Subject: Spin bike for home use

Hello,

We want to add an indoor cycle to our home fitness range: a spin bike with a heavy flywheel that keeps turning the legs, with no freewheeling. Several people in one house will share it, for about an hour a day in total. We expect to sell 3,000 a year.

Riders weigh up to 120 kg. They sit, or stand with their whole weight on one pedal. Nothing may bend for good at one and a half times the seated load. They also put up to 400 N on one end of the handlebar. The bike must not tip at any setting.

It has to fit a spare room: no more than 1.45 m long at any setting and 550 mm wide. It should weigh no more than 50 kg, and one adult must be able to roll it away. Floors are up to 8 mm out of level.

The saddle needs at least 150 mm of height travel, in steps of 30 mm or less, and 100 mm of reach. The handlebar needs 100 mm and 60 mm. We also want somewhere to rest the forearms.

The flywheel should weigh at least 15 kg. Effort must rise smoothly from free spinning to at least 300 W at 90 rpm. One push of no more than 200 N must stop the wheel from that speed within two seconds.

Riders fit their own parts, so please keep to 9/16 inch x 20 pedals, cranks of 165 to 175 mm, saddles that clamp on a 22 mm stem, and a bottle holder on M5 screws 64 mm apart. Speed, time and distance should show without a mains lead. Sweat will drip on everything, and children's fingers must stay out of the drive.

We have our own metalwork shop for tube, sheet, machining, welding and coating. Regular suppliers do castings, forgings, extrusions, plastics, springs, plating, upholstery, electronics and bicycle parts.

Regards,
Product manager, home fitness

The designer's answer:

## What a 120 kg rider does to it

The rider puts 1,200 N on the saddle, about 50 mm behind its clamp, where it is widest. Standing on a 170 mm crank gives 1,200 × 0.17 = 204 N·m. A load of 400 N on a horn, 215 mm off centre, gives 86 N·m sideways at the handlebar post, and about 140 N·m forwards.

With the saddle fully up and back, the rider's load falls 32 mm behind the rear feet: 1,200 × 0.032 = 38 N·m towards tipping.

## Where the wheel goes, and what drives and slows it

| Choice | Taken | Rejected, and why |
|---|---|---|
| Wheel position | Front, between fork legs | Rear: the brake is far from the hands and needs a cable, and the wheel no longer balances a rider who sits far back |
| Drive | 1/2 x 1/8 inch chain, 52 to 16 teeth | Smooth belt: the pull is 204 / 0.105 = 1,940 N, so the two runs must always load the axles with more than that |
| Resistance | Felt on the rim | Magnets: their drag fades as the wheel slows, so the stop still needs a friction brake |
| Flywheel | Iron casting with a thick rim | Flat steel disc: at equal mass it is 14 mm thick, with 0.45 kg·m² against 0.55 and a narrow track for the pad |

In front, the flywheel alone gives 17.7 × 9.81 × 0.783 = 136 N·m against those 38.

## Carrying the legs through the dead points

The wheel is 450 mm across, with a rim 25 wide and 37 deep. The rim weighs 8.6 kg and gives 8.6 × (0.225² + 0.188²) / 2 = 0.37 kg·m². The web thickens from 5 mm towards the rim and adds about 0.18.

At 90 rpm the 3.25 ratio turns the wheel at 30.6 rad/s, and the rim alone stores 174 J. A rider at 200 W puts in 67 J per half turn of the cranks, so the wheel has ample energy to carry the cranks through their dead points. The sprocket is a fixed track type with a left-hand lock ring, because the wheel also drives the pedals.

## One pad for effort and for the stop

A rod runs straight from a knob to the rim and presses a felt-lined shoe. After 3 mm of lift it acts through a 34 N/mm spring, so four turns of M8 thread take the force from 17 to about 185 N. With an assumed friction of 0.3, that is 185 × 0.3 × 0.225 × 30.6 = 380 W. Without the spring, only the give of the felt and the frame would spread the range.

For the stop, a lever pushes the rod's nut down, rod and all. After the 3 mm of lift and 5 mm of spring travel, the plunger goes solid. A push of 150 N on the grip gives 150 × 117 / 31, less 40 N of return spring: about 500 N on the felt. That is 34 N·m at the rim, and 0.55 × 30.6 / 34 = 0.5 s. On release the earlier setting returns. A spring steel strap takes the drag and lifts the shoe.

## A frame with four slides

The main tubes are 60 x 30 x 1.5 in S235. Even with no help from its rear stay, the seat tube carries 1,200 × 324 / 4,110 = 95 MPa at its foot. The diagonal holds the crank bearings and the brake sleeve, and ties the seat tube to the head tube.

Both posts are 50 x 20 x 2 tube with index holes every 25 mm. At a hole, the handlebar post sees 58 MPa forwards plus 49 sideways. Pull pins carry the height load. Screwing them in presses each post into bevelled corners of its plastic bush, which takes out the play.

Under the seated load, the saddle stem is the weakest piece. Its 22 mm clamp fixes the outside, so it is 5 mm thick S355: 1,200 × 164 / 953 = 207 MPa. S235 would leave a margin of only 1.1. Inside its 38 mm bend the curve adds about a quarter: 207 × 1.25 = 259 MPa.

The handlebar foot wedges on 15 degree flanks. One M8 bolt then holds both reach and twist. For 400 N on a horn it needs about 1.7 kN. A 50 mm knob gives 1.9 by hand, but a stiff clamp may lose 30% as the wedge settles, and 1.9 × 0.7 = 1.3 is too little.

So the knob is 60 mm across and gives 1.9 × 60 / 50 = 2.28 kN, through eight disc springs, nested in twos with each pair turned against the next, that together have 1.93 kN/mm. Turned singly against each other, they would lie flat at 1.3 kN. If the paint on the foot's flanks, some 0.07 mm, wore right through, the foot would sink 0.07 / sin 15° = 0.27 mm, and 2.28 - 0.27 × 1.93 = 1.76 kN would be left. The grip on the foot is 20% harder, so the foot is a cold-forming S355, which yields 50% later than S235.

## Crank axle

Two 6005 bearings sit 68 mm apart between centres. A pedal load of 1,200 N puts 1,200 × 192 / 68 = 3.4 kN on the right one, so both inner rings are pressed onto ground seats against creep. The axle is 42CrMo4, bought hardened and tempered. The chainwheel is screwed to the outer face of a welded flange, so it comes off with the axle in place.

A 20 mm axle would see about 310 MPa at its circlip groove, before any notch effect, and would not last if every turn brought the full 1,200 N. This one is 25 mm thick, and its groove sees 310 × (19 / 23.9)³ = 156 MPa. Half of that alternates, and an assumed notch factor of 3 makes it 78 × 3 = 234 MPa, against some 340 for this steel as turned. At 20 mm the same sum gives 465. The square ends gain nearly as much by being 20 mm across and not 16. Their sockets would cut away the M22 thread of a bicycle crank puller, so the cranks have an M28 x 1 thread for a puller of our own.

## How 3,000 a year are made

| Pieces | Material | Process | What it asks of the shape |
|---|---|---|---|
| Frame, floor bars | S235 | Saw, drill in jigs, MIG weld, powder coat | Plain mitres, vent holes |
| Plates, lugs, brackets | S235; handlebar foot, elbow rests and monitor mount S355 | Laser, some bent | One thickness, holes clear of bends |
| Posts, slider | S235 | Saw, drill, polish, chrome | Drain holes in the posts |
| Handlebar tubes | S355 main bar, S235 branches | Bend, notch, weld, dip outside | One bend radius, 65 |
| Flywheel | Grey iron | Sand cast, mill, grind | 15 degree draft, fillets |
| Cranks | C45 | Forge, tap, broach, harden | 5 degree draft |
| Brake lever | C45 | Laser, bend, harden | Bend radius 1.5 thicknesses |
| Hub, rod, plunger | 11SMnPb30 | Turn | Steps worked from two ends |
| Guard, shroud, cage, bushes | PP | Injection mould | Draft, near-even walls |
| Bottle | HDPE | Blow mould | Round corners |

Bearings, chain, sprocket, pedals, saddle, pull pins, feet, monitor, reed sensor and screws are bought.

## Putting it together

1. Weld and coat the frame; bolt on the floor bars with their feet and wheels.
2. Press in the right crank bearing; fit the sensor and inner guard; press in the axle, then the left bearing; screw on the chainwheel.
3. Drop in the brake spring and nut, screw the rod in from below, then fit lever, knob and shoe.
4. Hang the flywheel, fit its axle, close and tension the chain.
5. Fit the outer guard, shroud, cranks and pedals.
6. Push in bushes and posts; add saddle, handlebar, monitor and bottle.

## Check against the email

| Target | Verdict |
|---|---|
| 1.5 times the seated load | Not shown: 1.7 in the stem's straight part, but 355 / 259 = 1.4 inside its bend, so it needs a steel that yields above 1.5 × 259 = 389 MPa; frame to be proof loaded |
| Standing on one pedal | To be tested, see below: 234 MPa calculated at the axle's groove, against some 340 |
| 400 N on one bar end | To be tested, see below: the clamp needs about 1.7 kN, a firm hand gives 2.28, and 1.76 is left once it has settled (estimates) |
| No tipping | Met: 136 against 38 N·m; a standing rider's pedal, 148 mm off centre, is inside the feet at 210; forwards, 400 N on a horn 0.15 m ahead of the front feet gives 60, against 800 × 0.446 = 357 from the rider's other 800 N on a pedal |
| 1.45 m x 550 mm | Met: about 1.29 m with everything out, 486 mm |
| 50 kg, rolled by one adult | Mass met, 45.0 kg; two wheels at the front; rolling to be tried |
| Floor 8 mm out | Met: the feet adjust 10 |
| Saddle travel | Met: 175 mm along the tube, 168 in height (150 asked), in steps of 25 (30); reach 128 (100) |
| Handlebar travel | Met: 125 mm along the tube, 120 in height (100 asked); reach 75 (60) |
| Forearm rest | Met: two padded rests |
| Flywheel 15 kg | Met: 17.7 |
| 300 W, smooth | To be tested: 380 W calculated |
| An hour a day | Not shown: felt wear and rim heat at 300 W have to be measured over long rides |
| Stop within 2 s, 200 N | To be tested: 0.5 s at 150 N calculated |
| Riders' own parts | Met but for the cranks: standard pedal threads and stem, 170 mm cranks, bottle screws 64 apart; the cranks come off only with our own puller, and bicycle cranks don't fit the 20 mm squares. The product manager must be asked if riders change cranks; if so, the axle ends must change |
| Display without mains | Met: battery monitor; its order must still call for speed, time and distance |
| Sweat | To be tested; the steel parts we make are coated, plated or blackened, but the bought chain, sprocket, lock ring and wave washer are bare and must be ordered plated or stainless |
| Fingers | Open: lip 2 mm from the chainwheel; other openings, and the flywheel's gaps at shoe and fork, to be probed and covered where a finger gets in |

Weak spots:

- The stem starts to yield inside its bend at 1.4 times the rider's weight, and would take a clear set at 2.5 times, so it still needs the stronger steel.
- Small spots at the foot and cheeks may yield under 400 N; any lasting set has to be worked out, and thicker sheet used if there is one.
- The flywheel is ground round but not balanced; its imbalance has to be measured, and drilled out if it shakes the bike.
- The axle slots are closed, so the wheel is propped while its axle goes in. The chain adjusters give only about 6 mm.

## Two tests that hold up the release

A broken axle or a slipping handlebar could drop a rider, so both of these must be passed first.

- The axle, with its cranks, must pass a fatigue test with the full 1,200 N at every turn.
- The handlebar clamp, tightened by hand and then settled, must hold 400 N on one horn.

design.py (build123d, millimetres) builds the pieces and their assembly, and ends with product, the parts list, where each made piece names the folder of its shop programs. Part 1 of 4:

FILE: design.py
"""Indoor cycle with a front flywheel. x points forward from the rear floor bar; the drive is on the rider's right, at -y."""
from functools import cache
from math import asin, atan, atan2, cos, degrees, dist, pi, radians, sin, sqrt, tan

from build123d import *


UPWARD, DOWNWARD = (Align.CENTER, Align.CENTER, Align.MIN), (Align.CENTER, Align.CENTER, Align.MAX)
X, Y, Z = Vector(1, 0, 0), Vector(0, 1, 0), Vector(0, 0, 1)
RIGHT, LEFT, FRONT, OVER = Rot(90, 0, 0), Rot(-90, 0, 0), Rot(0, 90, 0), Rot(180, 0, 0)  # turn a piece's z that way

# Tube sections, depth x width
MAIN, LEG, POST, SLEEVE = (60, 30), (50, 25), (50, 20), (20, 20)
TUBE_WALL, POST_WALL, TUBE_CORNER = 1.5, 2, 2.5
BEND_K, ROLL_K = 0.38, 0.5  # neutral layer in bent and rolled sheet
PLASTIC, DRAFT = 2.5, 1.5  # moulded wall and draft
PILOT, CLEAR, BOSS = 3.4, 4.5, 8.4  # holes and bosses for 4.2 tapping screws, which hold only covers and small parts
M5_CLEAR, M5_CORE, M8_CLEAR, M8_CORE, M8_PITCH, M8_WASHER = 5.5, 4.2, 8.4, 6.8, 1.25, 1.6
M5_LOCK, M8_LOCK, M12_LOCK = (5.1, 9.2, 1.2), (8.1, 14.8, 2), (12.2, 21.1, 2.5)  # DIN 127 spring washers
M5_NUT_D, M5_NUT_HEAD, M8_NUT_D, M8_NUT_HEAD = 7, 1, 11, 1.5  # rivet nuts
RELIEF, RELIEF_DEPTH = 2, 0.8  # behind turned threads
GRIP_FIT = 0.1  # ribs, knurls and clamps are drawn plain and this much too tight
VENT = 5  # lets air and water out of welded tubes
LEAD_IN = 0.5  # chamfer at the mouth of a press fit

# Base
WHEELBASE, BAR_LENGTH, FLOOR_GAP, FOOT_Y = 935, 476, 20, 210
BAR_Z = FLOOR_GAP + MAIN[1] / 2
BRACKET_T, BRACKET_WIDTH, REAR_BOLT_Y, FRONT_BOLT_Y = 3, 144, 48, 21
BOLT_SQUARE, CRUSH_D, CRUSH_BORE = 8.5, 16, 12  # DIN 603 M8 bolts clamp through welded sleeves
CRUSH_HOLE, CRUSH_CHAMFER = CRUSH_D + 0.2, 1  # the chamfer takes the weld
FOOT_H, FOOT_STUD = 13, 30  # the stud levels by 10 with a full thread
DECK = FLOOR_GAP + MAIN[1] + BRACKET_T
RAIL_X = MAIN[0] / 2 + BRACKET_T
WHEEL_D, WHEEL_W, WHEEL_BORE, WHEEL_Y, WHEEL_REACH = 46, 20, M8_CLEAR, 173, 43
LUG_T, LUG_H, LUG_Y = 3, 22, WHEEL_W / 2 + 0.5

# Frame: each member has z along its axis and x toward the front
SEAT_LEAN, HEAD_LEAN, STAY_LEAN, DIAGONAL_LEAN = 16, 16.5, 27, 47.5
CRANK_XZ, FLYWHEEL_XZ = (319, 294), (783, 309)
SEAT = Pos(292, 0, DECK) * Rot(0, -SEAT_LEAN, 0)
HEAD = Pos(931, 0, DECK) * Rot(0, -HEAD_LEAN, 0)
STAY = Pos(23, 0, DECK) * Rot(0, STAY_LEAN, 0)
DIAGONAL = Pos(CRANK_XZ[0], 0, CRANK_XZ[1]) * Rot(0, DIAGONAL_LEAN, 0)
BRAKE = Pos(FLYWHEEL_XZ[0], 0, FLYWHEEL_XZ[1]) * Rot(0, -HEAD_LEAN, 0)
SEAT_TOP, HEAD_BOTTOM, HEAD_TOP, LEG_Y = 591, 546, 755, 55
LEG_TOP = 607  # knee to the head tube
LEG_FACE = LEG_Y + LEG[1] / 2
HEAD_AHEAD = (BRAKE.inverse() * HEAD).position.X

# Posts
BUSH_FLANGE, NUB_DOWN, NUB_D = 3, 9, 7
GUIDE_BUSH_L, SLIDER_BUSH_L = 110, 78
NUB_H, BUSH_GAP = 1.2, 1.5  # the gap between two halves lets a nub pass the tube's mouth
BUSH_PLAY, BUSH_DRAFT, BUSH_NOTCH = 0.5, 0.6, 17
BUSH_VEE = 2.1  # the knob presses the tube into two bevelled corners, which takes out its side play
PIN_DOWN, PIN_D, INDEX_PITCH = 37, 10, 25
BOSS_D, BOSS_L, BOSS_THREAD, PIN_OUT, PIN_TRAVEL = 22, 16, (16, 1.5), 17, 8  # for M16 x 1.5 pull pins
SEAT_STEPS, BAR_STEPS = range(-3, 5), range(-1, 5)  # index holes, counted from the one in use
SEAT_INSIDE, BAR_INSIDE, HEAD_PLATE_T = 215, 182, 3  # the handlebar post lands on a plate in the head tube
SEAT_DRAIN, BAR_DRAIN = 680, 768  # holes that drain the plating bath
MARK, MARK_DEPTH = (30, 1.5), 0.3  # a line appears over the bush at a post's greatest height
SLIDER_Z, HOUSING_X, SLIDER_REAR = 767, (-16, 146), -104
SLIDER_AHEAD, CLAMP_THREAD, CLAMP_BOSS_L, CLAMP_PAD = 60, (10, 1.5), 10, (16, 3)  # a pad spreads the knob's force over the slider's corners
STEM_D, STEM_WALL = 22, 5  # for a 22 bicycle saddle clamp
STEM_X, STEM_BACK, STEM_TOP, STEM_COPE = 228, 114, 137, 5
STEM_BEND, STEM_RISE = 38, 63
CLAMP_X, SLIDER_STOP = HOUSING_X[0] + PIN_DOWN, HOUSING_X[0] - BUSH_FLANGE - SLIDER_AHEAD - 4
SADDLE = Pos(STEM_X - STEM_BACK, 0, SLIDER_Z + STEM_TOP)
SADDLE_ROWS = [(-118, 22, 36, 54), (-113, 48, 27, 61), (-100, 70, 17, 65), (-78, 85, 5, 66), (-50, 88, -3, 65), (-22, 76, 3, 63), (6, 54, 14, 62),
               (36, 37, 18, 61), (66, 30, 17, 61), (96, 27, 15, 60), (120, 24, 13, 55), (134, 18, 13, 45), (140, 9, 15, 33)]  # x, half width, bottom, top

# Handlebar
TRACK_X, TRACK_Z, TRACK_W, TRACK_H, TRACK_LAND, TRACK_BEVEL = (650, 847), 890, 45, 15, 1, 15
DISC_SPRINGS, KNOB_SPACER = (8.2, 16, 7.4), 6  # four nested pairs, each turned against the next, as clamped; they keep up the grip when the wedge settles
KNOB_WASHER_Z = TRACK_Z - DISC_SPRINGS[2] - M8_WASHER
REACH = (-35, 40)  # the clamp bolt stands in the track, and the foot's slot runs on its square neck
FOOT_SLOT = REACH[1] - REACH[0] + 8 - sqrt(BOLT_SQUARE ** 2 - 8 ** 2)  # between the centres of its round ends, which stop the neck's corners
FOOT_T, FOOT_X, FOOT_FLANGE = 5, (-75, 79), 14.5
RIB_X, RIB_T, RIB_H, RIB_LEG, RIB_DOWN, RIB_PLAY = 55, 10, 16, 10, 15, 0.3  # a rib beyond each end of the slot ties the foot's flanges
FOOT_GAP, CHEEK_T, CHEEK_Y = 4, 4, 10.5  # the foot wedges on the track's flanks, clear of its top
FOOT_Z, TRACK_TOP = TRACK_Z + TRACK_H + FOOT_GAP, TRACK_W / 2 - (TRACK_H - TRACK_LAND) * tan(radians(TRACK_BEVEL))
GRIP_D, GRIP_BEND, DIP_BLEND = 30, 65, 8
BAR_D, BAR_WALL, BAR_DOME = 25, 2, 11  # the tube and its end plugs, under the soft dip
DIP_T = (GRIP_D - BAR_D) / 2
BAR_X, BAR_ABOVE = 768, 18
HANDLEBAR = Pos(BAR_X, 0, FOOT_Z + FOOT_T + BAR_ABOVE)
BAR_HALF, BAR_DROOP, BAR_SIDE, DROP_ANGLE, DROP_TAIL = 215, 6, 56, 166, 83
COPE = 7  # a notched tube starts this far from its mate's axis
LOOP_FLAT, LOOP_RISE, LOOP_SIDE = 50, 18, 68
HORN_AT, HORN_ROOT, HORN_ANGLE, HORN_TIP = 18, 19, 36, 42
REST_Y, REST_BACK, REST_HEIGHT, REST_POST_L, REST_POST_T = 128, 10, 24, 44, 15
REST_W, REST_L, REST_T, REST_PAD = 80, 80, 2, 8
REST_FLAT, REST_BEND, REST_ANGLE = 18, 18, 35
REST_POSTS = [HANDLEBAR * Pos(0, side * (REST_Y - REST_FLAT + REST_POST_T / 2) + REST_POST_T / 2, 0) * RIGHT for side in (-1, 1)]
MONITOR, MONITOR_AT = (132, 68, 20), 99
MONITOR_SCREWS, MOUNT_T, MOUNT_W = (90, 140), 4, 36
MOUNT = HANDLEBAR * Rot(0, -LOOP_RISE, 0) * Pos(0, 0, -MOUNT_T / 2)

# Drive: x runs from the crank to the flywheel, z out to the rider's right
CENTRES = dist(CRANK_XZ, FLYWHEEL_XZ)
RISE = degrees(atan2(FLYWHEEL_XZ[1] - CRANK_XZ[1], FLYWHEEL_XZ[0] - CRANK_XZ[0]))
DRIVE = Pos(CRANK_XZ[0], 0, CRANK_XZ[1]) * RIGHT * Rot(0, 0, RISE)
HUB = DRIVE * Pos(CENTRES, 0, 0)
PITCH, ROLLER, TOOTH_T, TOOTH_TIP = 12.7, 7.75, 3, 3.1  # 1/2 x 1/8 inch bicycle chain
LINKS, TEETH, CHAIN_Z = 108, (52, 16), 33.5
PITCH_R = [PITCH / 2 / sin(pi / n) for n in TEETH]
SLANT = degrees(asin((PITCH_R[0] - PITCH_R[1]) / CENTRES))
RUN, SMALL_WRAP = CENTRES * cos(radians(SLANT)) / PITCH, TEETH[1] * (0.5 - SLANT / 180)  # in pitches
CRANKSET = DRIVE * Rot(0, 0, -90 - SLANT)  # x along the right crank
CRANK_BEARING, HUB_BEARING = (25, 32, 47, 12), (12, 17.1, 28, 8)  # 6005 and 6001: bore, inner ring, outside, width
BEARING_FIT = 0.01  # the outer rings are pressed in; the 6005s, with C3 play, are also pressed onto k5 seats
SHELL_BORE, AXLE_SEAT, HUB_BORE = CRANK_BEARING[2] - BEARING_FIT, CRANK_BEARING[0] + BEARING_FIT, HUB_BEARING[2] - BEARING_FIT
AXLE_D = CRANK_BEARING[0] - 0.05  # beside its seats the axle passes freely through the rings
SHELL_D, SHELL_Z, SHELL_CLIP = 54, (-50, 30), (49.5, 1.85)  # DIN 472 grooves
FLANGE_D, BOLT_CIRCLE = 110, 90
AXLE_COLLAR, AXLE_BOSS, FLANGE_SEAT, FLANGE_T = 31, 33, 30, 9  # the flange is welded to a thick boss, behind the chainwheel
CHAINWHEEL_T, CHAINWHEEL_DISH, CHAINWHEEL_KNEES, CHAINWHEEL_BEND = 2.5, 14, (61, 75), 9  # dished from the flange back to the chain
TOOTH_BEVEL = (4, 0.5)  # leads each tooth into the chain
CHAINWHEEL_Z = CHAIN_Z - CHAINWHEEL_T / 2
FLANGE_FACE = CHAINWHEEL_Z + CHAINWHEEL_DISH
FLANGE_Z, CHAINWHEEL_FACE = FLANGE_FACE - FLANGE_T, FLANGE_FACE + CHAINWHEEL_T
AXLE_CLIP, WAVE_H = (23.9, 1.3), 0.9  # DIN 471 groove
SQUARE, SQUARE_TAPER, SQUARE_L, FLAT_L, RUN_OUT = 20, 2, 17, 20, 6  # square tapers
BROACH, BROACH_CORNER = 19.8, 2  # the crank's socket is broached one flat at a time
DRAW_UP = 1.5  # the bolt has this much room to draw the crank further on
CRANK_WASHER = (26.5, 5)  # it bridges the square socket
AXLE_TAP, AXLE_CENTRE = 22, 9  # for the M8 crank bolts
PULLER_THREAD, PULLER_L = (28, 1), 7  # M28 x 1, clear of the socket's corners, for our own crank puller
CRANK_L, CRANK_Z, CRANK_BOSS, CRANK_H = 170, 63, 42, 29
CRANK_EYE, EYE_Z, CRANK_PARTING, FORGE_DRAFT = 28, (14, 30), 21, 5
PEDAL_THREAD = (14.29, 1.27)  # 9/16 inch x 20 pedal thread
PEDAL_MID, PEDAL_W = 55, 80
SENSOR_R, SENSOR_D, SENSOR_TAB, SENSOR_GAP = 85, 8, (12, 1.2), 2
MAGNET, CABLE_OUT, GROMMET_D = (10, 4), 448, 8
CLIP_AT, CLIP_D, CLIP_T, CLIP_EYE = 472, 3, 1.2, 9.5  # a P-clip relieves the lead
FLYWHEEL_D, RIM_W, RIM_DEPTH, RIM_CHAMFER, CAST_DRAFT = 450, 25, 37, 0.5, 15
WEB_T, WEB_FLAT_R, WEB_SLOPE, FLYWHEEL_BOSS, FLYWHEEL_BORE = 5, 73, 3, 70, 46  # the web thickens toward the rim
WEB_HOLES, WEB_HOLE_D = [(x, y) for x in (-38, 38) for y in (-38, 38)], 6.6  # for the machining fixture
HUB_D, HUB_Z, HUB_SHOULDER, HUB_FIT, HUB_LEAD = 50, (-41.5, 39.5), 28, 0.07, 4  # a cone leads the hub into the flywheel
HUB_SEAT, HUB_TAIL_D, HUB_TUNNEL = 33, 38, 20  # each bearing goes in from its own end; their spacer lies on the axle, clear of the tunnel
SPROCKET_THREAD, LOCK_THREAD, HUB_PITCH, HUB_STEP, SPROCKET_W = 34.92, 32.77, 25.4 / 24, 34.5, 7  # 1.375 and 1.29 inch x 24 track hub
PLATE_Z, PLATE_SCREWS = 56, [(17, 21), (17, -21)]
PLATE_T, PLATE_H, PLATE_BACK, PLATE_SLOT = 5, 60, 40, 16
PLATE_FACE = PLATE_Z + PLATE_T
EAR_X, EAR_R, EAR_RISE, EAR_HOLE, TENSIONER_T = 23, 8, 7, 6.6, 3
COVER_T, COVER_W, COVER_REACH, COVER_BACK, COVER_LIP = 1, 94, 45, 19, 17  # it shuts the guard's nose round the sprocket
SPACER_D, SPACER_BORE, SPACER_L = 17, 13, PLATE_Z + HUB_Z[0]
SPACER_FLANGE = (24, 5)  # it bridges the axle plate's slot
COVER_Z = PLATE_Z - SPACER_L - COVER_T
SPINDLE_HALF, SPINDLE_THREAD = 79, 24
LEG_BACK = Plane(Rot(0, 0, HEAD_LEAN - RISE) * Pos(HEAD_AHEAD - LEG[0] / 2, 0, 0) * FRONT)  # the legs' rear faces, from the hub

# Guard
GUARD_R, GUARD_FACE, GUARD_ROUND = (128, 67), 66.5, 12
GUARD_BACK, GUARD_SEAM = 20, 42
WINDOW, WINDOW_CORNER, WINDOW_BEVEL = [(175, -29), (293, -7), (293, 7), (175, 29)], 18, 11
DISH_R, DISH_DEPTH, CRANK_OPENING, RECESS_R, AXLE_OPENING = (92, 72), 7, 54, 44, 27
GUARD_SCREWS, WELL_D, DIMPLE_D = [(0, 119), (0, -119), (130, 50), (130, -50)], 13, 16
LIP_T, LIP_GAP = 1.8, 2  # a lip round the crank opening keeps fingers out
GUARD_SEATS = [SEAT * Pos(0, -MAIN[1] / 2, 180) * RIGHT, SEAT * Pos(0, -MAIN[1] / 2, 250) * RIGHT, DIAGONAL * Pos(0, -MAIN[1] / 2, 108) * RIGHT]
SENSOR = DIAGONAL * Pos(0, -MAIN[1] / 2, SENSOR_R) * RIGHT

# Brake: z runs from the flywheel's centre up the rod
PAD_T, PAD_ARC, PAD_LIFT, STROKE, PAD_WEAR = 12, 16, 3, 10, 4  # knob and lever have room to follow a worn pad beyond the stroke
SHOE_TOP, SHOE_SCREW_X, SHOE_PLATE_T = 250, 20, 3
STRAP_T, STRAP_W, STRAP_TAB, STRAP_SCREWS, STRAP_BEND, STRAP_FREE = 0.8, 22, 40, (15, 31), 3.5, 6  # free, the strap is so much straighter
SLEEVE_TOP, SEAT_PLATE_T, NUT_SIDE, NUT_L = 420, 3, 16, 30
ROD_D, ROD_END_D, ROD_KNURL, ROD_TAP = 10, 8, (6, 12), 14  # backed off, the shoulder under its M8 thread stops against the nut
SPRING_D, SPRING_WIRE, SPRING_COILS, SPRING_FREE = 15, 1.6, 26, 142
PRESS_D, PRESS_WIRE, PRESS_COILS, PRESS_L, PRESS_FREE = 17.5, 2.5, 3.5, 24, 24.5  # the rod presses the shoe through this spring, 34 N/mm
PLUNGER_D, PLUNGER_FLANGE, PLUNGER_TRAVEL, PLUNGER_BORE, PLUNGER_POCKET = 12, (18, 2), 5, 8.2, (10, 8.5)  # at the end of its travel it pushes solid
LEVER_Z, LEVER_T, LEVER_W, LEVER_BEND = 437, 3, 22, 4.5
LEVER_PIVOT, LEVER_CHEEKS, LEVER_LUG_T, PIVOT_HOLE, LEVER_SWING = (23, 425), (-25, 36), 10, 6.2, 18
PIVOT_D, PIVOT_HALF = 14, LEVER_W / 2 + LEVER_BEND - 0.3  # a tube carries the pivot bolt out to the cheeks
LEVER_KINKS, LEVER_END, SLEEVE_L = [(26, 36), (56, -20)], 136, 70  # behind the rod, along the flat
KNOB_D, KNOB_NECK, KNOB_H, KNOB_RIM, KNOB_FLUTES = 48, 13, 18, 14, 16
KNOB_BORE, GRIP_STRETCH = ROD_KNURL[0] - GRIP_FIT, 0.5
KNOB_Z = LEVER_Z + LEVER_T + STROKE + PAD_WEAR

# Head shroud: the right half, with x ahead, y up from its lower edge and z out from the seam
SHROUD = Pos(720, 0, 620) * RIGHT
SHROUD_HALF, SHROUD_TAIL_HALF, SHROUD_CUTAWAY, COLLAR_HALF, COLLAR_FRONT = 72, 32, (-37, -27), 30, 45
SHROUD_FLANK, SHROUD_BLEND = [(35, SHROUD_HALF), (86, 62), (140, 34)], 7
SHROUD_TAIL = [(40, -14), (23, 160), (-7, 124), (-78, 98), (-78, -14)]
BROW, NOSE, CHIN, CHEEK, JAW, EDGE, TEMPLE = (58, 107, 0), (85, 31, 0), (80, 0, 0), (75, 56, 30), (74, 0, SHROUD_HALF), (63, 46, 70), (42, 120, 44)
SHROUD_FACETS = [(BROW, NOSE, CHEEK), (CHEEK, EDGE, TEMPLE), (CHEEK, NOSE, JAW), (NOSE, CHIN, JAW), ((6, 0, SHROUD_HALF), (6, 60, SHROUD_HALF), (-4, 60, 30))]
SHROUD_SCREW = (3, 606)  # on the leg
SHROUD_BOSSES, SHROUD_JOINT, SHROUD_TONGUES = [(-64, 45), (-26, 69)], 12, (0.2, 0.6)  # screws from the left shut the seam, and tongues align it between nose and brow

# Bottle and cage: z along the bottle, the leg toward +x
BOTTLE_D, BOTTLE_H, NECK_Z, BOTTLE_WALL = 70, 182, 150, 1
BOTTLE_NECK, NECK_THREAD, NECK_PITCH, NECK_START, CAP_PLAY = 41.5, (1.2, 2.4, 1), 25.4 / 6, 2.4, 0.25  # SPI 45-400 neck; thread's height, root and crest
CAP_D, CAP_H, SPOUT_D, SPOUT_H = 48.4, 20, 17, 24
CAP_SLIP, LINER_T, LINER_SQUEEZE = 1.6, 1.2, 0.4  # the cap's thread bears under the bottle's, and draws a foam liner onto the lip
BAND_Z, BAND_STEP = 122, 0.6  # under its shoulder band the bottle tapers like the cage
CAGE_H, CAGE_BACK, CAGE_SPINE, CAGE_DRAFT, CAGE_BEAD = 100, 44, 20, 0.6, (1, 4)
CAGE_T, CAGE_PLAY, CAGE_RIB, CAGE_RIBS = 3.3, 0.6, 3, (-125, -40, 40, 125)  # the springy wings hold the bottle on four ribs
CAGE_SCREWS, CAGE_LEDGE, LEDGE_L = (20, 84), 4, 45  # bicycle cage mount, M5 and 64 apart
BASE_R = BOTTLE_D / 2 - BAND_STEP - BAND_Z * tan(radians(CAGE_DRAFT))
CAGE_ON_LEG, CAGE_NOTCH = (-11, 376), (24, 9, 22)  # the window in each wing is open to the top, for a mould without slides
CAGE_SEAT = HEAD * Pos(CAGE_ON_LEG[0], -LEG_FACE - M5_NUT_HEAD, CAGE_ON_LEG[1]) * Rot(0, 0, 90)
CAGE = CAGE_SEAT * Rot(0, -CAGE_DRAFT, 0) * Pos(-CAGE_BACK, 0, 0)
CAGE_HOLES = [CAGE.inverse() * CAGE_SEAT * Pos(0, 0, z) * FRONT for z in CAGE_SCREWS]


def cut_at(member, face):
    """Where a member's axis meets a face, and the mitre there."""
    plane = Plane(member.inverse() * face)
    return plane.origin.dot(plane.z_dir) / plane.z_dir.Z, -degrees(atan(plane.z_dir.X / plane.z_dir.Z))


def side_hole(z, d, side=-1, x=0, width=MAIN[1]):
    return (x, side * width / 2, z), -side * Y, d, POST_WALL + 0.5


def front_hole(z, d, side=1, depth=MAIN[0]):
    return (side * depth / 2, 0, z), -side * X, d, POST_WALL + 0.5


def nub_holes(z, hole=side_hole):
    return [hole(z, NUB_D + 0.2, side) for side in (-1, 1)]


def post_holes(top, steps, drain):
    return [front_hole(z, PIN_D + 0.3, depth=POST[0]) for z in (drain, *[top - PIN_DOWN - k * INDEX_PITCH for k in steps])]

def floor_bar(bolt_y):
    feet = [side_hole(y, M8_NUT_D) for y in (-FOOT_Y, FOOT_Y)]
    bolts = [side_hole(y, BOLT_SQUARE) for y in (-bolt_y, bolt_y)]
    return dict(section=MAIN, start=(-BAR_LENGTH / 2, 0), end=(BAR_LENGTH / 2, 0), holes=feet + bolts)


def fork_leg(side, holes=()):
    screw = side_hole(SHROUD_SCREW[1], PILOT, side, SHROUD_SCREW[0], LEG[1])
    return dict(section=LEG, start=(0, -HEAD_LEAN), end=(LEG_TOP, 0, side * 45), holes=[screw, *holes])


def height(member, place):
    return (member.inverse() * place).position.Z


# The strap is screwed to two rivet nuts under the diagonal, and carries the shoe clear of the rim
UNDERSIDE = DIAGONAL * Pos(MAIN[0] / 2 + M5_NUT_HEAD, 0, 0) * FRONT
STRAP_SLOPE = 90 - DIAGONAL_LEAN - HEAD_LEAN
STRAP_ARM = (cut_at(BRAKE, UNDERSIDE)[0] - SHOE_TOP - STRAP_T) / tan(radians(STRAP_SLOPE))
STRAP_LIFT = degrees(atan(PAD_LIFT / STRAP_ARM))
STRAP_ROOT = BRAKE * Pos(-STRAP_ARM, 0, SHOE_TOP + STRAP_T)
SHOE = STRAP_ROOT * Rot(0, -STRAP_LIFT, 0) * Pos(STRAP_ARM, 0, -SHOE_TOP - STRAP_T)
STRAP_SEATS = [STRAP_ROOT * Rot(0, -STRAP_SLOPE, 0) * Pos(-s, 0, -STRAP_T) * OVER for s in STRAP_SCREWS]

PLUNGER_Z = SHOE_TOP + STRAP_T + SHOE_PLATE_T + PAD_LIFT * (1 + PLUNGER_D / 2 / STRAP_ARM)
ROD_Z = PLUNGER_Z + PLUNGER_FLANGE[1] + PRESS_L + M8_WASHER  # shoulder for the spring's washer
SLEEVE_Z = (ROD_Z + 1 + SEAT_PLATE_T, SLEEVE_TOP)
SLEEVE_PLACE = DIAGONAL.inverse() * BRAKE

# Sawn tubes: ends as (place on the axis, mitre, bevel), holes as (entry, way, diameter, depth)
REAR_BAR, FRONT_BAR = floor_bar(REAR_BOLT_Y), floor_bar(FRONT_BOLT_Y)
FLOOR_RAIL = dict(section=MAIN, start=(RAIL_X, 0), end=(WHEELBASE - RAIL_X, 0), holes=[side_hole(WHEELBASE / 2, VENT)])
SEAT_TUBE = dict(section=MAIN, start=(0, -SEAT_LEAN), end=(SEAT_TOP, 0),
                 holes=[front_hole(SEAT_TOP - PIN_DOWN, BUSH_NOTCH), *nub_holes(SEAT_TOP - NUB_DOWN), side_hole(7, VENT, 1), *[side_hole(height(SEAT, seat), PILOT) for seat in GUARD_SEATS[:2]]])
REAR_STAY = dict(section=LEG, start=(0, STAY_LEAN), end=cut_at(STAY, SEAT * Pos(-MAIN[0] / 2, 0, 0) * FRONT), holes=[front_hole(280, VENT, depth=LEG[0])])
DIAGONAL_TUBE = dict(section=MAIN, start=cut_at(DIAGONAL, SEAT * Pos(MAIN[0] / 2, 0, 0) * FRONT), end=cut_at(DIAGONAL, HEAD * Pos(-MAIN[0] / 2, 0, 0) * FRONT),
                     holes=[side_hole(SENSOR_R, SENSOR_D + 0.5), side_hole(SENSOR_R, PILOT, x=SENSOR_TAB[0]), side_hole(CABLE_OUT, GROMMET_D, 1), side_hole(height(DIAGONAL, GUARD_SEATS[2]), PILOT),
                            side_hole(CLIP_AT, PILOT, 1, CLIP_EYE), *[front_hole(height(DIAGONAL, seat), M5_NUT_D) for seat in STRAP_SEATS]])
HEAD_TUBE = dict(section=MAIN, start=(HEAD_BOTTOM, 0), end=(HEAD_TOP, 0), holes=[front_hole(HEAD_TOP - PIN_DOWN, BUSH_NOTCH), *nub_holes(HEAD_TOP - NUB_DOWN)])
RIGHT_LEG = fork_leg(-1, [side_hole(CAGE_ON_LEG[1] + z, M5_NUT_D, -1, CAGE_ON_LEG[0], LEG[1]) for z in CAGE_SCREWS])
LEFT_LEG = fork_leg(1)
KNEE = dict(section=LEG, start=(MAIN[1] / 2, 0), end=(LEG_Y, 0, 45))
BRAKE_SLEEVE = dict(section=SLEEVE, start=(SLEEVE_Z[0], 0), end=(SLEEVE_Z[1], 0))
SEAT_POST = dict(section=POST, wall=POST_WALL, start=(SEAT_TOP - SEAT_INSIDE, 0), end=cut_at(SEAT, Pos(0, 0, SLIDER_Z - MAIN[0] / 2)), holes=post_holes(SEAT_TOP, SEAT_STEPS, SEAT_DRAIN))
BAR_POST = dict(section=POST, wall=POST_WALL, start=(HEAD_TOP - BAR_INSIDE, 0), end=cut_at(HEAD, Pos(0, 0, TRACK_Z)), holes=post_holes(HEAD_TOP, BAR_STEPS, BAR_DRAIN))
HOUSING = dict(section=MAIN, start=(HOUSING_X[0], 0), end=(HOUSING_X[1], 0),
               holes=[front_hole(CLAMP_X, 11), *nub_holes(HOUSING_X[0] + NUB_DOWN, front_hole), *nub_holes(HOUSING_X[1] - NUB_DOWN, front_hole)])
SEAT_MARK, BAR_MARK = [Pos(0, -POST[1] / 2, top - steps[-1] * INDEX_PITCH + BUSH_FLANGE + 1) * RIGHT for top, steps in ((SEAT_TOP, SEAT_STEPS), (HEAD_TOP, BAR_STEPS))]
SLIDER = dict(section=POST, wall=POST_WALL, start=(SLIDER_REAR, 0), end=(STEM_X - STEM_COPE, 0), holes=[side_hole(SLIDER_STOP, PILOT, 1, width=POST[1])])

# Bent tubes: a number is a straight, a pair is a bend (twist about the tube, angle)
STEM_PATH = [STEM_RISE + POST[0] / 2 - STEM_BEND, (0, 90), STEM_BACK - 2 * STEM_BEND, (180, 90), STEM_TOP - STEM_RISE - STEM_BEND]
BAR_PATH = [DROP_TAIL, (0, DROP_ANGLE), BAR_SIDE, (-90, 90), 2 * (BAR_HALF - GRIP_BEND), (0, 90), BAR_SIDE, (90, DROP_ANGLE), DROP_TAIL]
LOOP_PATH = [LOOP_FLAT, (0, LOOP_RISE), LOOP_SIDE, (-90, 180), LOOP_SIDE, (90, LOOP_RISE), LOOP_FLAT]
HORN_PATH = [HORN_ROOT, (0, HORN_ANGLE), HORN_TIP]
STEM_START = Pos(STEM_X, 0, SLIDER_Z - POST[0] / 2) * Rot(0, 0, 180)
DROP = HANDLEBAR * Rot(0, BAR_DROOP, 0) * Pos(GRIP_BEND + BAR_SIDE, -BAR_HALF, -GRIP_BEND)  # centre of the right drop
BAR_START = DROP * Rot(0, DROP_ANGLE, 0) * Pos(DROP_TAIL, 0, GRIP_BEND) * Rot(0, -90, 0) * Rot(0, 0, 180)
LOOP_START = HANDLEBAR * Pos(COPE, -GRIP_BEND, 0) * FRONT * Rot(0, 0, 180)
HORNS = [Pos(0, y, 0) * DROP * Rot(0, 90 - BAR_DROOP - HORN_AT, 0) * Pos(0, 0, GRIP_BEND + COPE) * Rot(0, 0, 180) for y in (0, 2 * BAR_HALF)]

# Folded sheet: each bend is (heading of the flange, where the bend starts, angle, inner radius)
BRACKET_BENDS = [(0, MAIN[0] / 2 - BRACKET_T, -90, BRACKET_T)]
FOOT_HALF = TRACK_TOP - FOOT_GAP * tan(radians(TRACK_BEVEL)) - FOOT_T * tan(radians(45 - TRACK_BEVEL / 2))
FOOT_BENDS = [(heading, FOOT_HALF, TRACK_BEVEL - 90, FOOT_T) for heading in (90, 270)]
CRADLE_BENDS = [(heading, REST_FLAT, REST_ANGLE, REST_BEND) for heading in (90, 270)]
CUSHION_BENDS = [(heading, REST_FLAT, REST_ANGLE, REST_BEND - REST_PAD) for heading in (90, 270)]
LEVER_BENDS = [(heading, LEVER_W / 2, -90, LEVER_BEND) for heading in (90, 270)] + [(180, at, angle, LEVER_BEND) for at, angle in LEVER_KINKS[::-1]]
COVER_WEB = COVER_Z - COVER_BACK - 2 * COVER_T
COVER_BENDS = [(0, at, -90, COVER_T) for at in (COVER_REACH + pi / 2 * (1 + BEND_K) * COVER_T + COVER_WEB, COVER_REACH)]
STRAP_KINK = STRAP_SLOPE - STRAP_LIFT
STRAP_SETBACK = (STRAP_BEND + STRAP_T) * tan(radians(STRAP_KINK / 2))
STRAP_BENDS = [(180, STRAP_ARM - STRAP_SETBACK, -STRAP_KINK, STRAP_BEND)]


# ---- Features that many pieces share

def rod(d, z0, z1, mode=Mode.ADD):
    with Locations((0, 0, z0)):
        Cylinder(d / 2, z1 - z0, align=UPWARD, mode=mode)


def taper(d, z0, z1, draft=DRAFT, mode=Mode.ADD):
    """A cone of diameter d at z0 that narrows toward z1."""
    with Locations(Plane((0, 0, z0), x_dir=X, z_dir=Z * (z1 - z0))):
        Cone(d / 2, d / 2 - abs(z1 - z0) * tan(radians(draft)), abs(z1 - z0), align=UPWARD, mode=mode)


def turned(points, radius=0):
    """A solid of revolution from (radius, z) corners; those off the axis may be rounded."""
    with BuildPart() as part:
        with BuildSketch(Plane.XZ) as section:
            Polygon(*points, align=None)
            if radius:
                fillet([v for v in section.vertices() if v.X > 0], radius)
        revolve(axis=Axis.Z)
    return part.part


def stepped(steps):
    """A solid shaft from (diameter, z) corners."""
    return turned([(0, steps[0][1]), *[(d / 2, z) for d, z in steps], (0, steps[-1][1])])


def sawn(section, start, end, holes=(), wall=TUBE_WALL):
    with BuildPart() as tube:
        with BuildSketch(Plane.XY.offset(start[0] - section[0])):
            RectangleRounded(*section, TUBE_CORNER)
            offset(amount=-wall, mode=Mode.SUBTRACT)
        extrude(amount=end[0] - start[0] + 2 * section[0])
        for (z, mitre, bevel), keep in (((*start, 0)[:3], Keep.TOP), ((*end, 0)[:3], Keep.BOTTOM)):
            split(bisect_by=Plane((0, 0, z), z_dir=(-tan(radians(mitre)), -tan(radians(bevel)), 1)), keep=keep)
        for entry, way, d, depth in holes:
            with Locations(Plane(entry, z_dir=way)):
                rod(d, 0, depth, Mode.SUBTRACT)
    return tube.part


def route(path, radius):
    """The centre line of a bent tube that starts along z and first bends toward x, and the place of its far end."""
    here, edges = Location(), []
    for step in path:
        if isinstance(step, tuple):
            centre = here * Rot(0, 0, step[0]) * Pos(radius, 0, 0)
            places = [centre * Rot(0, step[1] * k / 2, 0) * Pos(-radius, 0, 0) for k in range(3)]
            edges.append(Edge.make_three_point_arc(*[p.position for p in places]))
            here = places[-1]
        else:
            edges.append(Edge.make_line(here.position, (here := here * Pos(0, 0, step)).position))
    return Wire(edges), here


def bent(path, radius, d, wall=0, notch=None):
    with BuildPart() as tube:
        with BuildSketch():
            Circle(d / 2)
            if wall:
                Circle(d / 2 - wall, mode=Mode.SUBTRACT)
        sweep(path=route(path, radius)[0])
        if notch:
            with Locations(Pos(0, 0, -COPE) * notch):
                Cylinder(d / 2, 6 * radius, mode=Mode.SUBTRACT)
    return tube.part


def allowance(angle, radius, t):
    return radians(abs(angle)) * (radius + t * (BEND_K if radius <= t else 0.43 if radius <= 3 * t else ROLL_K))


def sheet(flat, t, bends=()):
    with BuildPart() as blank:
        extrude(flat, t, dir=Z)
    part = blank.part.solid()
    for heading, at, angle, radius in bends:
        out, zone = X.rotate(Axis.Z, heading), allowance(angle, radius, t)
        line = Plane(out * at, z_dir=out)
        hinge = Axis(out * at + Z * (t + radius if angle > 0 else -radius), out.cross(Z) * angle)
        flange = part.split(line.offset(zone), Keep.TOP).translate(-out * zone).rotate(hinge, abs(angle))
        edge = flange.rotate(hinge, -abs(angle)).faces().sort_by(Axis((0, 0, 0), out))[0]
        part = part.split(line, Keep.BOTTOM).fuse(Solid.revolve(edge, abs(angle), hinge), flange).clean().solid()
    return part


def ring(bore, d, length):
    with BuildPart() as part:
        rod(d, 0, length)
        Hole(bore / 2)
    return part.part


def dome(d, h):
    with BuildPart() as part:
        rod(d, 0, h)
        fillet(part.edges().sort_by(Axis.Z)[-1], 0.9 * h)
    return part.part


def holes_at(points, d):
    with Locations(*points):
        Circle(d / 2, mode=Mode.SUBTRACT)


def flutes(count, circle, d, z0, z1):
    with PolarLocations(circle / 2, count):
        rod(d, z0, z1, Mode.SUBTRACT)


# ---- Base

def floor_tube(tube, bolt_y):
    with BuildPart() as bar:
        add(sawn(**tube))
        with Locations(*[(0, -MAIN[1] / 2, y) for y in (-bolt_y, bolt_y)]):
            Box(BOLT_SQUARE, 4 * TUBE_WALL, BOLT_SQUARE, mode=Mode.SUBTRACT)
        with Locations(*[Pos(0, MAIN[1] / 2, y) * LEFT for y in (-bolt_y, bolt_y)]):
            CounterSinkHole(CRUSH_HOLE / 2, CRUSH_HOLE / 2 + CRUSH_CHAMFER, 2 * TUBE_WALL, 90)
    return bar.part


def make_rear_bar():
    return floor_tube(REAR_BAR, REAR_BOLT_Y)


def make_front_bar():
    return floor_tube(FRONT_BAR, FRONT_BOLT_Y)


def make_crush_sleeve():
    return ring(CRUSH_BORE, CRUSH_D, MAIN[1] - TUBE_WALL)


def bracket_flat(bolt_y):
    with BuildSketch() as flat:
        with Locations((-MAIN[0] / 2, 0)):
            RectangleRounded(sum(MAIN) + 1, BRACKET_WIDTH, 3, align=(Align.MIN, Align.CENTER))
        holes_at([(0, -bolt_y), (0, bolt_y)], 9)
    return flat.sketch


def make_rear_bracket():
    return sheet(bracket_flat(REAR_BOLT_Y), BRACKET_T, BRACKET_BENDS)


def make_front_bracket():
    return sheet(bracket_flat(FRONT_BOLT_Y), BRACKET_T, BRACKET_BENDS)


def lug_flat(reach, width, hole):
    """A round-ended lug with its foot at -x."""
    with BuildSketch() as flat:
        Circle(width / 2)
        Rectangle(reach, width, align=(Align.MAX, Align.CENTER))
        split(bisect_by=Plane.YZ.offset(-reach))
        Circle(hole / 2, mode=Mode.SUBTRACT)
    return flat.sketch


def make_wheel_lug():
    return sheet(lug_flat(WHEEL_REACH, LUG_H, WHEEL_BORE), LUG_T)


def make_transport_wheel():
    r, hub, half, lean = WHEEL_D / 2, WHEEL_BORE / 2 + 3, WHEEL_W / 2, 0.25
    with BuildPart() as wheel:
        add(turned([(0, 0), (r, 0), (r - lean, half - 1), (r - 1.2, half), (r - 3.3, half), (r - 3.3 - lean, 1.5), (hub + lean, 1.5), (hub, half), (0, half)]))
        taper(WHEEL_BORE, 0, half, -0.6, Mode.SUBTRACT)
        mirror(about=Plane.XY)
    return wheel.part


# ---- Frame

def make_floor_rail():
    return sawn(**FLOOR_RAIL)


def make_seat_tube():
    return sawn(**SEAT_TUBE)


def make_rear_stay():
    return sawn(**REAR_STAY)


def make_diagonal():
    with BuildPart() as tube:
        add(sawn(**DIAGONAL_TUBE))
        Cylinder(SHELL_D / 2 + 0.1, MAIN[0], rotation=(90, 0, 0), mode=Mode.SUBTRACT)
        with BuildSketch(Plane(SLEEVE_PLACE).offset(SLEEVE_Z[0])):
            RectangleRounded(SLEEVE[0] + 0.2, SLEEVE[1] + 0.2, TUBE_CORNER)
        extrude(amount=SLEEVE_Z[1] - SLEEVE_Z[0], mode=Mode.SUBTRACT)
    return tube.part


def make_head_tube():
    return sawn(**HEAD_TUBE)


def head_plate_flat():
    with BuildSketch() as flat:
        RectangleRounded(*MAIN, TUBE_CORNER)
        Circle(VENT / 2, mode=Mode.SUBTRACT)
    return flat.sketch


def make_head_plate():
    return sheet(head_plate_flat(), HEAD_PLATE_T)


def make_right_leg():
    return sawn(**RIGHT_LEG)


def make_left_leg():
    return sawn(**LEFT_LEG)


def make_knee():
    return sawn(**KNEE)


SHELL_GROOVES = (SHELL_Z[0] + CRANK_BEARING[3], SHELL_Z[1] - CRANK_BEARING[3] - SHELL_CLIP[1])


def make_bearing_shell():
    with BuildPart() as shell:
        rod(SHELL_D, *SHELL_Z)
        Hole(SHELL_BORE / 2)
        chamfer(shell.edges().filter_by(GeomType.CIRCLE).group_by(SortBy.RADIUS)[0], LEAD_IN)
        for z in SHELL_GROOVES:
            rod(SHELL_CLIP[0], z, z + SHELL_CLIP[1], Mode.SUBTRACT)
    return shell.part


def axle_plate_flat():
    with BuildSketch() as flat:
        with Locations((-PLATE_BACK, 0)):
            RectangleRounded(4 * PLATE_BACK, PLATE_H, PLATE_H / 2 - 1, align=(Align.MIN, Align.CENTER))
        split(bisect_by=LEG_BACK, keep=Keep.BOTTOM)
        SlotCenterToCenter(PLATE_SLOT, HUB_BEARING[0] + 0.4, mode=Mode.SUBTRACT)
    return flat.sketch


def make_axle_plate():
    with BuildPart() as plate:
        extrude(axle_plate_flat(), PLATE_T)
        with Locations(*PLATE_SCREWS):
            Hole(5 / 2)  # M5
    return plate.part


def make_tension_ear():
    return sheet(lug_flat(EAR_RISE, 2 * EAR_R, EAR_HOLE), PLATE_T)


def make_knob_boss():
    return ring(BOSS_THREAD[0], BOSS_D, BOSS_L)


# ---- Crank group

AXLE_END = CRANK_Z + SQUARE_L
AXLE_GROOVE = SHELL_Z[0] - WAVE_H - AXLE_CLIP[1] + 0.1
AXLE_SEATS = [(AXLE_GROOVE + AXLE_CLIP[1], SHELL_Z[0] + CRANK_BEARING[3] + 1), (SHELL_Z[1] - CRANK_BEARING[3] - 1, SHELL_Z[1])]
AXLE_STEPS = [(AXLE_COLLAR, SHELL_Z[1]), (AXLE_COLLAR, SHELL_Z[1] + 2), (AXLE_BOSS, SHELL_Z[1] + 2), (AXLE_BOSS, FLANGE_Z), (FLANGE_SEAT, FLANGE_Z),
              (FLANGE_SEAT, CHAINWHEEL_FACE), (AXLE_D + 3, CHAINWHEEL_FACE + 1), (AXLE_D, AXLE_END - FLAT_L - RUN_OUT)]  # diameter and z, from the bearing outward


def taper_flats(end):
    """The four flats of a square taper whose small end lies at that height; x is the outward normal."""
    return [Rot(0, 0, 90 * k) * Pos(SQUARE / 2, 0, end) * Rot(0, -SQUARE_TAPER, 0) for k in range(4)]

def make_crank_axle():
    with BuildPart() as axle:
        rod(AXLE_D, -AXLE_END, AXLE_END)
        chamfer(axle.edges().filter_by(GeomType.CIRCLE), 1)
        with Locations(*[end * flat * Pos(RUN_OUT, 0, -FLAT_L) for end in (Location(), OVER) for flat in taper_flats(AXLE_END)]):
            Box(2 * RUN_OUT, AXLE_COLLAR, 2 * FLAT_L, align=UPWARD, mode=Mode.SUBTRACT)
            Cylinder(RUN_OUT, AXLE_COLLAR, rotation=(90, 0, 0), mode=Mode.SUBTRACT)
        add(stepped(AXLE_STEPS))
        for seat in AXLE_SEATS:
            rod(AXLE_SEAT, *seat)
        with BuildSketch(Plane.XY.offset(AXLE_GROOVE)):
            Circle(AXLE_COLLAR / 2)
            Circle(AXLE_CLIP[0] / 2, mode=Mode.SUBTRACT)
        extrude(amount=AXLE_CLIP[1], mode=Mode.SUBTRACT)
        with Locations(Location(), OVER):
            rod(8, AXLE_END - AXLE_TAP, AXLE_END, Mode.SUBTRACT)  # M8
            rod(M8_CORE, AXLE_END - AXLE_TAP - 4, AXLE_END, Mode.SUBTRACT)
            taper(AXLE_CENTRE, AXLE_END, AXLE_END - 2, 30, Mode.SUBTRACT)
    return axle.part


def flange_flat():
    with BuildSketch() as flat:
        Circle(FLANGE_D / 2)
        Circle(FLANGE_SEAT / 2 + 0.1, mode=Mode.SUBTRACT)
    return flat.sketch


def make_axle_flange():
    with BuildPart() as flange:
        extrude(flange_flat(), FLANGE_T)
        with PolarLocations(BOLT_CIRCLE / 2, 4):
            Hole(8 / 2)  # M8
    return flange.part

def toothed(teeth, bore):
    """ISO 606 roller seats with straight flanks; a seat lies on +x."""
    r, seat = PITCH / 2 / sin(pi / teeth), ROLLER / 2 + 0.1
    touch, flank = Vector(-seat, 0).rotate(Axis.Z, -68), X.rotate(Axis.Z, 22) * 8
    with BuildSketch() as gap:
        Circle(seat)
        Polygon(*[(p.X, side * p.Y) for side, ends in ((-1, (touch, touch + flank)), (1, (touch + flank, touch))) for p in ends], align=None)
    with BuildSketch() as flat:
        Circle(r + TOOTH_TIP)
        Circle(bore / 2, mode=Mode.SUBTRACT)
        with PolarLocations(r, teeth):
            add(gap.sketch, mode=Mode.SUBTRACT)
    return flat.sketch


def chainwheel_dish(reach):
    """The pressed sheet before it is trimmed; the underside of its rim lies at z = 0."""
    half = CHAINWHEEL_T / 2
    with BuildPart() as dish:
        with BuildSketch(Plane.XZ):
            with BuildLine():
                FilletPolyline(*[(r, z + half) for r, z in zip((0, *CHAINWHEEL_KNEES, reach), (CHAINWHEEL_DISH, CHAINWHEEL_DISH, 0, 0))], radius=CHAINWHEEL_BEND)
            trace(line_width=CHAINWHEEL_T)
        revolve(axis=Axis.Z)
    return dish.part


def chainwheel_flat():
    with BuildSketch() as flat:
        add(toothed(TEETH[0], FLANGE_SEAT + 0.2))
        holes_at(PolarLocations(BOLT_CIRCLE / 2, 4).locations, M8_CLEAR)
    return flat.sketch


TIP_R = PITCH_R[0] + TOOTH_TIP
TOOTH_PROFILE = [(TIP_R - TOOTH_BEVEL[0], 0), (TIP_R, TOOTH_BEVEL[1]), (TIP_R, CHAINWHEEL_T - TOOTH_BEVEL[1]), (TIP_R - TOOTH_BEVEL[0], CHAINWHEEL_T)]


def make_chainwheel():
    with BuildPart() as wheel:
        add(chainwheel_dish(TIP_R - TOOTH_BEVEL[0]))
        add(turned(TOOTH_PROFILE))
        extrude(chainwheel_flat(), 2 * CHAINWHEEL_DISH, both=True, mode=Mode.INTERSECT)
    return wheel.part


def crank_washer_flat():
    with BuildSketch() as flat:
        Circle(CRANK_WASHER[0] / 2)
        Circle(M8_CLEAR / 2, mode=Mode.SUBTRACT)
    return flat.sketch


def make_crank_washer():
    return sheet(crank_washer_flat(), CRANK_WASHER[1])


def crank_forging(stock=0):
    """The crank as it leaves the dies, with stock on the faces that seat."""
    with BuildPart() as crank:
        for way, boss, eye in ((-1, -stock, EYE_Z[0]), (1, CRANK_H, EYE_Z[1] + stock)):
            with BuildPart() as half:
                with BuildSketch(Plane.XY.offset(CRANK_PARTING)):
                    Polygon((0, -14), (CRANK_L, -10), (CRANK_L, 10), (0, 14), align=None)
                extrude(amount=way * 6, taper=FORGE_DRAFT)
                fillet(half.faces().sort_by(Axis.Z)[-(way > 0)].edges(), 4)
                taper(CRANK_BOSS, CRANK_PARTING, boss, FORGE_DRAFT)
                with Locations((CRANK_L, 0)):
                    taper(CRANK_EYE, CRANK_PARTING, eye, FORGE_DRAFT)
    return crank.part


def make_crank():
    with BuildPart() as crank:
        add(crank_forging())
        with BuildSketch(*[flat * Pos(-BROACH / 2, 0, 0) for flat in taper_flats(SQUARE_L)]):
            RectangleRounded(BROACH, BROACH, BROACH_CORNER)
        extrude(amount=CRANK_H, both=True, mode=Mode.SUBTRACT)
        rod(PULLER_THREAD[0] - PULLER_THREAD[1], SQUARE_L + DRAW_UP, CRANK_H, Mode.SUBTRACT)
        rod(PULLER_THREAD[0], CRANK_H - PULLER_L, CRANK_H, Mode.SUBTRACT)
        with Locations((CRANK_L, 0)):
            Hole(PEDAL_THREAD[0] / 2)  # right-hand in the right crank, left-hand in the left
    return crank.part


# ---- Flywheel group

def flywheel_casting(stock=0):
    """Rim, dished web and boss; with stock, as it leaves the sand."""
    r, half, lean = FLYWHEEL_D / 2, RIM_W / 2, tan(radians(CAST_DRAFT))
    rim, boss = r - RIM_DEPTH, FLYWHEEL_BOSS / 2
    thin, thick = WEB_T / 2, WEB_T / 2 + (rim - WEB_FLAT_R) * tan(radians(WEB_SLOPE))
    with BuildPart() as wheel:
        with BuildSketch(Plane.XZ) as section:
            Polygon((0, 0), (r + 1.2 * stock, 0), (r + stock, half + stock), (rim + stock * lean, half + stock), (rim - (half - thick) * lean, thick),
                    (WEB_FLAT_R, thin), (boss + (half - thin) * lean, thin), (boss - stock * lean, half + stock), (0, half + stock), align=None)
            fillet([v for v in section.vertices() if 0 < v.Y < half and abs(v.X - WEB_FLAT_R) > 1], 4)
            mirror(about=Plane.XZ)
        revolve(axis=Axis.Z)
    return wheel.part


def make_flywheel():
    with BuildPart() as wheel:
        add(flywheel_casting())
        chamfer(wheel.edges().filter_by(GeomType.CIRCLE).group_by(SortBy.RADIUS)[-1], RIM_CHAMFER)
        with Locations((0, 0, RIM_W / 2)):
            CounterSinkHole(FLYWHEEL_BORE / 2, FLYWHEEL_BORE / 2 + LEAD_IN, counter_sink_angle=90)
        with Locations(*WEB_HOLES):
            Hole(WEB_HOLE_D / 2)
    return wheel.part


HUB_STEPS = [(HUB_TAIL_D, HUB_Z[0]), (HUB_TAIL_D, -RIM_W / 2 - HUB_LEAD), (FLYWHEEL_BORE - 1, -RIM_W / 2 - HUB_LEAD), (FLYWHEEL_BORE + HUB_FIT, -RIM_W / 2),
             (FLYWHEEL_BORE + HUB_FIT, RIM_W / 2), (HUB_D - 1, RIM_W / 2), (HUB_D - 1, HUB_SHOULDER)]  # diameter and z
HUB_POCKETS = [[(HUB_BORE + 2 * LEAD_IN, HUB_Z[0]), (HUB_BORE, HUB_Z[0] + 2 * LEAD_IN), (HUB_BORE, HUB_Z[0] + HUB_BEARING[3])],
               [(HUB_BORE + LEAD_IN, HUB_Z[1]), (HUB_BORE + LEAD_IN, HUB_SEAT + 1), (HUB_BORE, HUB_SEAT), (HUB_BORE, HUB_SEAT - HUB_BEARING[3])]]


def make_hub():
    with BuildPart() as hub:
        add(stepped(HUB_STEPS))
        for d, z0, z1 in ((SPROCKET_THREAD, HUB_SHOULDER, HUB_STEP), (LOCK_THREAD, HUB_STEP, HUB_Z[1])):
            rod(d - 2 * RELIEF_DEPTH, z0, z0 + RELIEF)
            rod(d, z0 + RELIEF, z1)
        Hole(HUB_TUNNEL / 2)
        add([stepped(pocket) for pocket in HUB_POCKETS], mode=Mode.SUBTRACT)
    return hub.part


SPINDLE_D, SPINDLE_SEAT = HUB_BEARING[0] - 0.02, SPINDLE_HALF - SPINDLE_THREAD - RELIEF
BEARING_GAP = HUB_SEAT - HUB_Z[0] - 2 * HUB_BEARING[3]


def make_flywheel_axle():
    with BuildPart() as axle:
        rod(SPINDLE_D, SPINDLE_SEAT + RELIEF, SPINDLE_HALF)  # M12
        chamfer(axle.edges().sort_by(Axis.Z)[-1], 1)
        rod(SPINDLE_D - 2 * RELIEF_DEPTH, SPINDLE_SEAT, SPINDLE_SEAT + RELIEF)
        rod(SPINDLE_D, 0, SPINDLE_SEAT)
        mirror(about=Plane.XY)
    return axle.part


def make_axle_spacer():
    with BuildPart() as spacer:
        rod(SPACER_D, 0, SPACER_L)
        rod(SPACER_FLANGE[0], SPACER_L - SPACER_FLANGE[1], SPACER_L)
        Hole(SPACER_BORE / 2)
    return spacer.part


def make_cover_spacer():
    return ring(SPACER_BORE, SPACER_D, COVER_Z - HUB_SEAT)


def make_bearing_spacer():
    return ring(SPACER_BORE, SPACER_D, BEARING_GAP)


def sprocket_cover_flat():
    eye, end = SPACER_D / 2 + 4, COVER_BENDS[0][1] + allowance(90, COVER_T, COVER_T) + COVER_LIP
    side = [(-eye, eye), (COVER_REACH - 5, COVER_W / 2), (end, COVER_W / 2)]
    with BuildSketch() as flat:
        Polygon(*[(x, -y) for x, y in side], *side[::-1], align=None)
        fillet(flat.vertices(), 6)
        Circle(HUB_BEARING[0] / 2 + 0.2, mode=Mode.SUBTRACT)
    return flat.sketch


def make_sprocket_cover():
    return sheet(sprocket_cover_flat(), COVER_T, COVER_BENDS)


# ---- Guard

def wrapped(big, small):
    """The outline of a band round the crank and the hub."""
    touch = Y.rotate(Axis.Z, -degrees(asin((big - small) / CENTRES)))
    corners = [touch * big, touch * small + X * CENTRES]
    with BuildSketch() as outline:
        Circle(big)
        with Locations((CENTRES, 0)):
            Circle(small)
        Polygon(*[(p.X, -p.Y) for p in corners], *[(p.X, p.Y) for p in corners[::-1]], align=None)
    return outline.sketch


@cache
def guard_form(face, inset):
    """Half of the guard from its seam to a face, as a solid set in by inset."""
    way, depth = (1 if face > GUARD_SEAM else -1), abs(face - GUARD_SEAM) - inset
    seam = Plane.XY.offset(GUARD_SEAM)
    with BuildPart() as form:
        with BuildSketch(seam):
            add(wrapped(GUARD_R[0] - inset, GUARD_R[1] - inset))
        extrude(amount=way * depth, taper=DRAFT)
        fillet(form.faces().sort_by(Axis.Z)[-(way > 0)].edges(), (GUARD_ROUND if way > 0 else 5) - inset)
        bevel, lean = (WINDOW_BEVEL - 0.6 * inset if way > 0 else 2), tan(radians(DRAFT))
        for z, grow in ((0, 0), (depth - bevel, (depth - bevel) * lean), (depth, depth * lean + bevel)):
            with BuildSketch(seam.offset(way * z)):
                Polygon(*WINDOW, align=None)
                offset(amount=WINDOW_CORNER + inset + grow)
        loft(ruled=True, mode=Mode.SUBTRACT)
        if way > 0:
            add(turned([(0, face - inset - DISH_DEPTH), (DISH_R[1], face - inset - DISH_DEPTH), (DISH_R[0], face - inset), (0, face - inset)]), mode=Mode.SUBTRACT)
            with BuildSketch(Plane.XY.offset(PLATE_FACE + PLASTIC - inset)):
                with Locations((CENTRES + RECESS_R, 0)):
                    SlotCenterToCenter(2 * RECESS_R, 2 * RECESS_R - 6 + inset)
            extrude(amount=PLATE_T + 1, taper=-40, mode=Mode.SUBTRACT)
    return form.part


def guard_shell(face):
    with BuildPart() as shell:
        add(guard_form(face, 0))
        add(guard_form(face, PLASTIC), mode=Mode.SUBTRACT)
        split(bisect_by=Plane(Pos(CENTRES - 1, 0, 0) * LEG_BACK.location), keep=Keep.BOTTOM)
    return shell.part


def axle_opening(width, back):
    with BuildSketch() as slot:
        with Locations((CENTRES + 50 - back, 0)):
            SlotCenterToCenter(100, width)
    extrude(slot.sketch, GUARD_FACE, mode=Mode.SUBTRACT)


def make_outer_guard():
    floor = GUARD_FACE - DISH_DEPTH - PLASTIC
    with BuildPart() as guard:
        with Locations(*GUARD_SCREWS):
            taper(BOSS, GUARD_SEAM, GUARD_FACE, -0.5)
        add(guard_form(GUARD_FACE, PLASTIC / 2), mode=Mode.INTERSECT)
        add(guard_shell(GUARD_FACE))
        with Locations(*GUARD_SCREWS):
            taper(PILOT, GUARD_SEAM, GUARD_FACE - 4, 0.6, Mode.SUBTRACT)
        taper(2 * (CRANK_OPENING + LIP_T), floor, CHAINWHEEL_FACE + LIP_GAP)
        taper(2 * CRANK_OPENING, floor, GUARD_SEAM, -DRAFT, Mode.SUBTRACT)
        Hole(CRANK_OPENING)
        axle_opening(AXLE_OPENING, 20)
        with Locations(*[(CENTRES + x, y) for x, y in PLATE_SCREWS]):
            Hole(M5_CLEAR / 2)
    return guard.part

def on_guard(place):
    return (DRIVE.inverse() * place).position - Z * MAIN[1] / 2
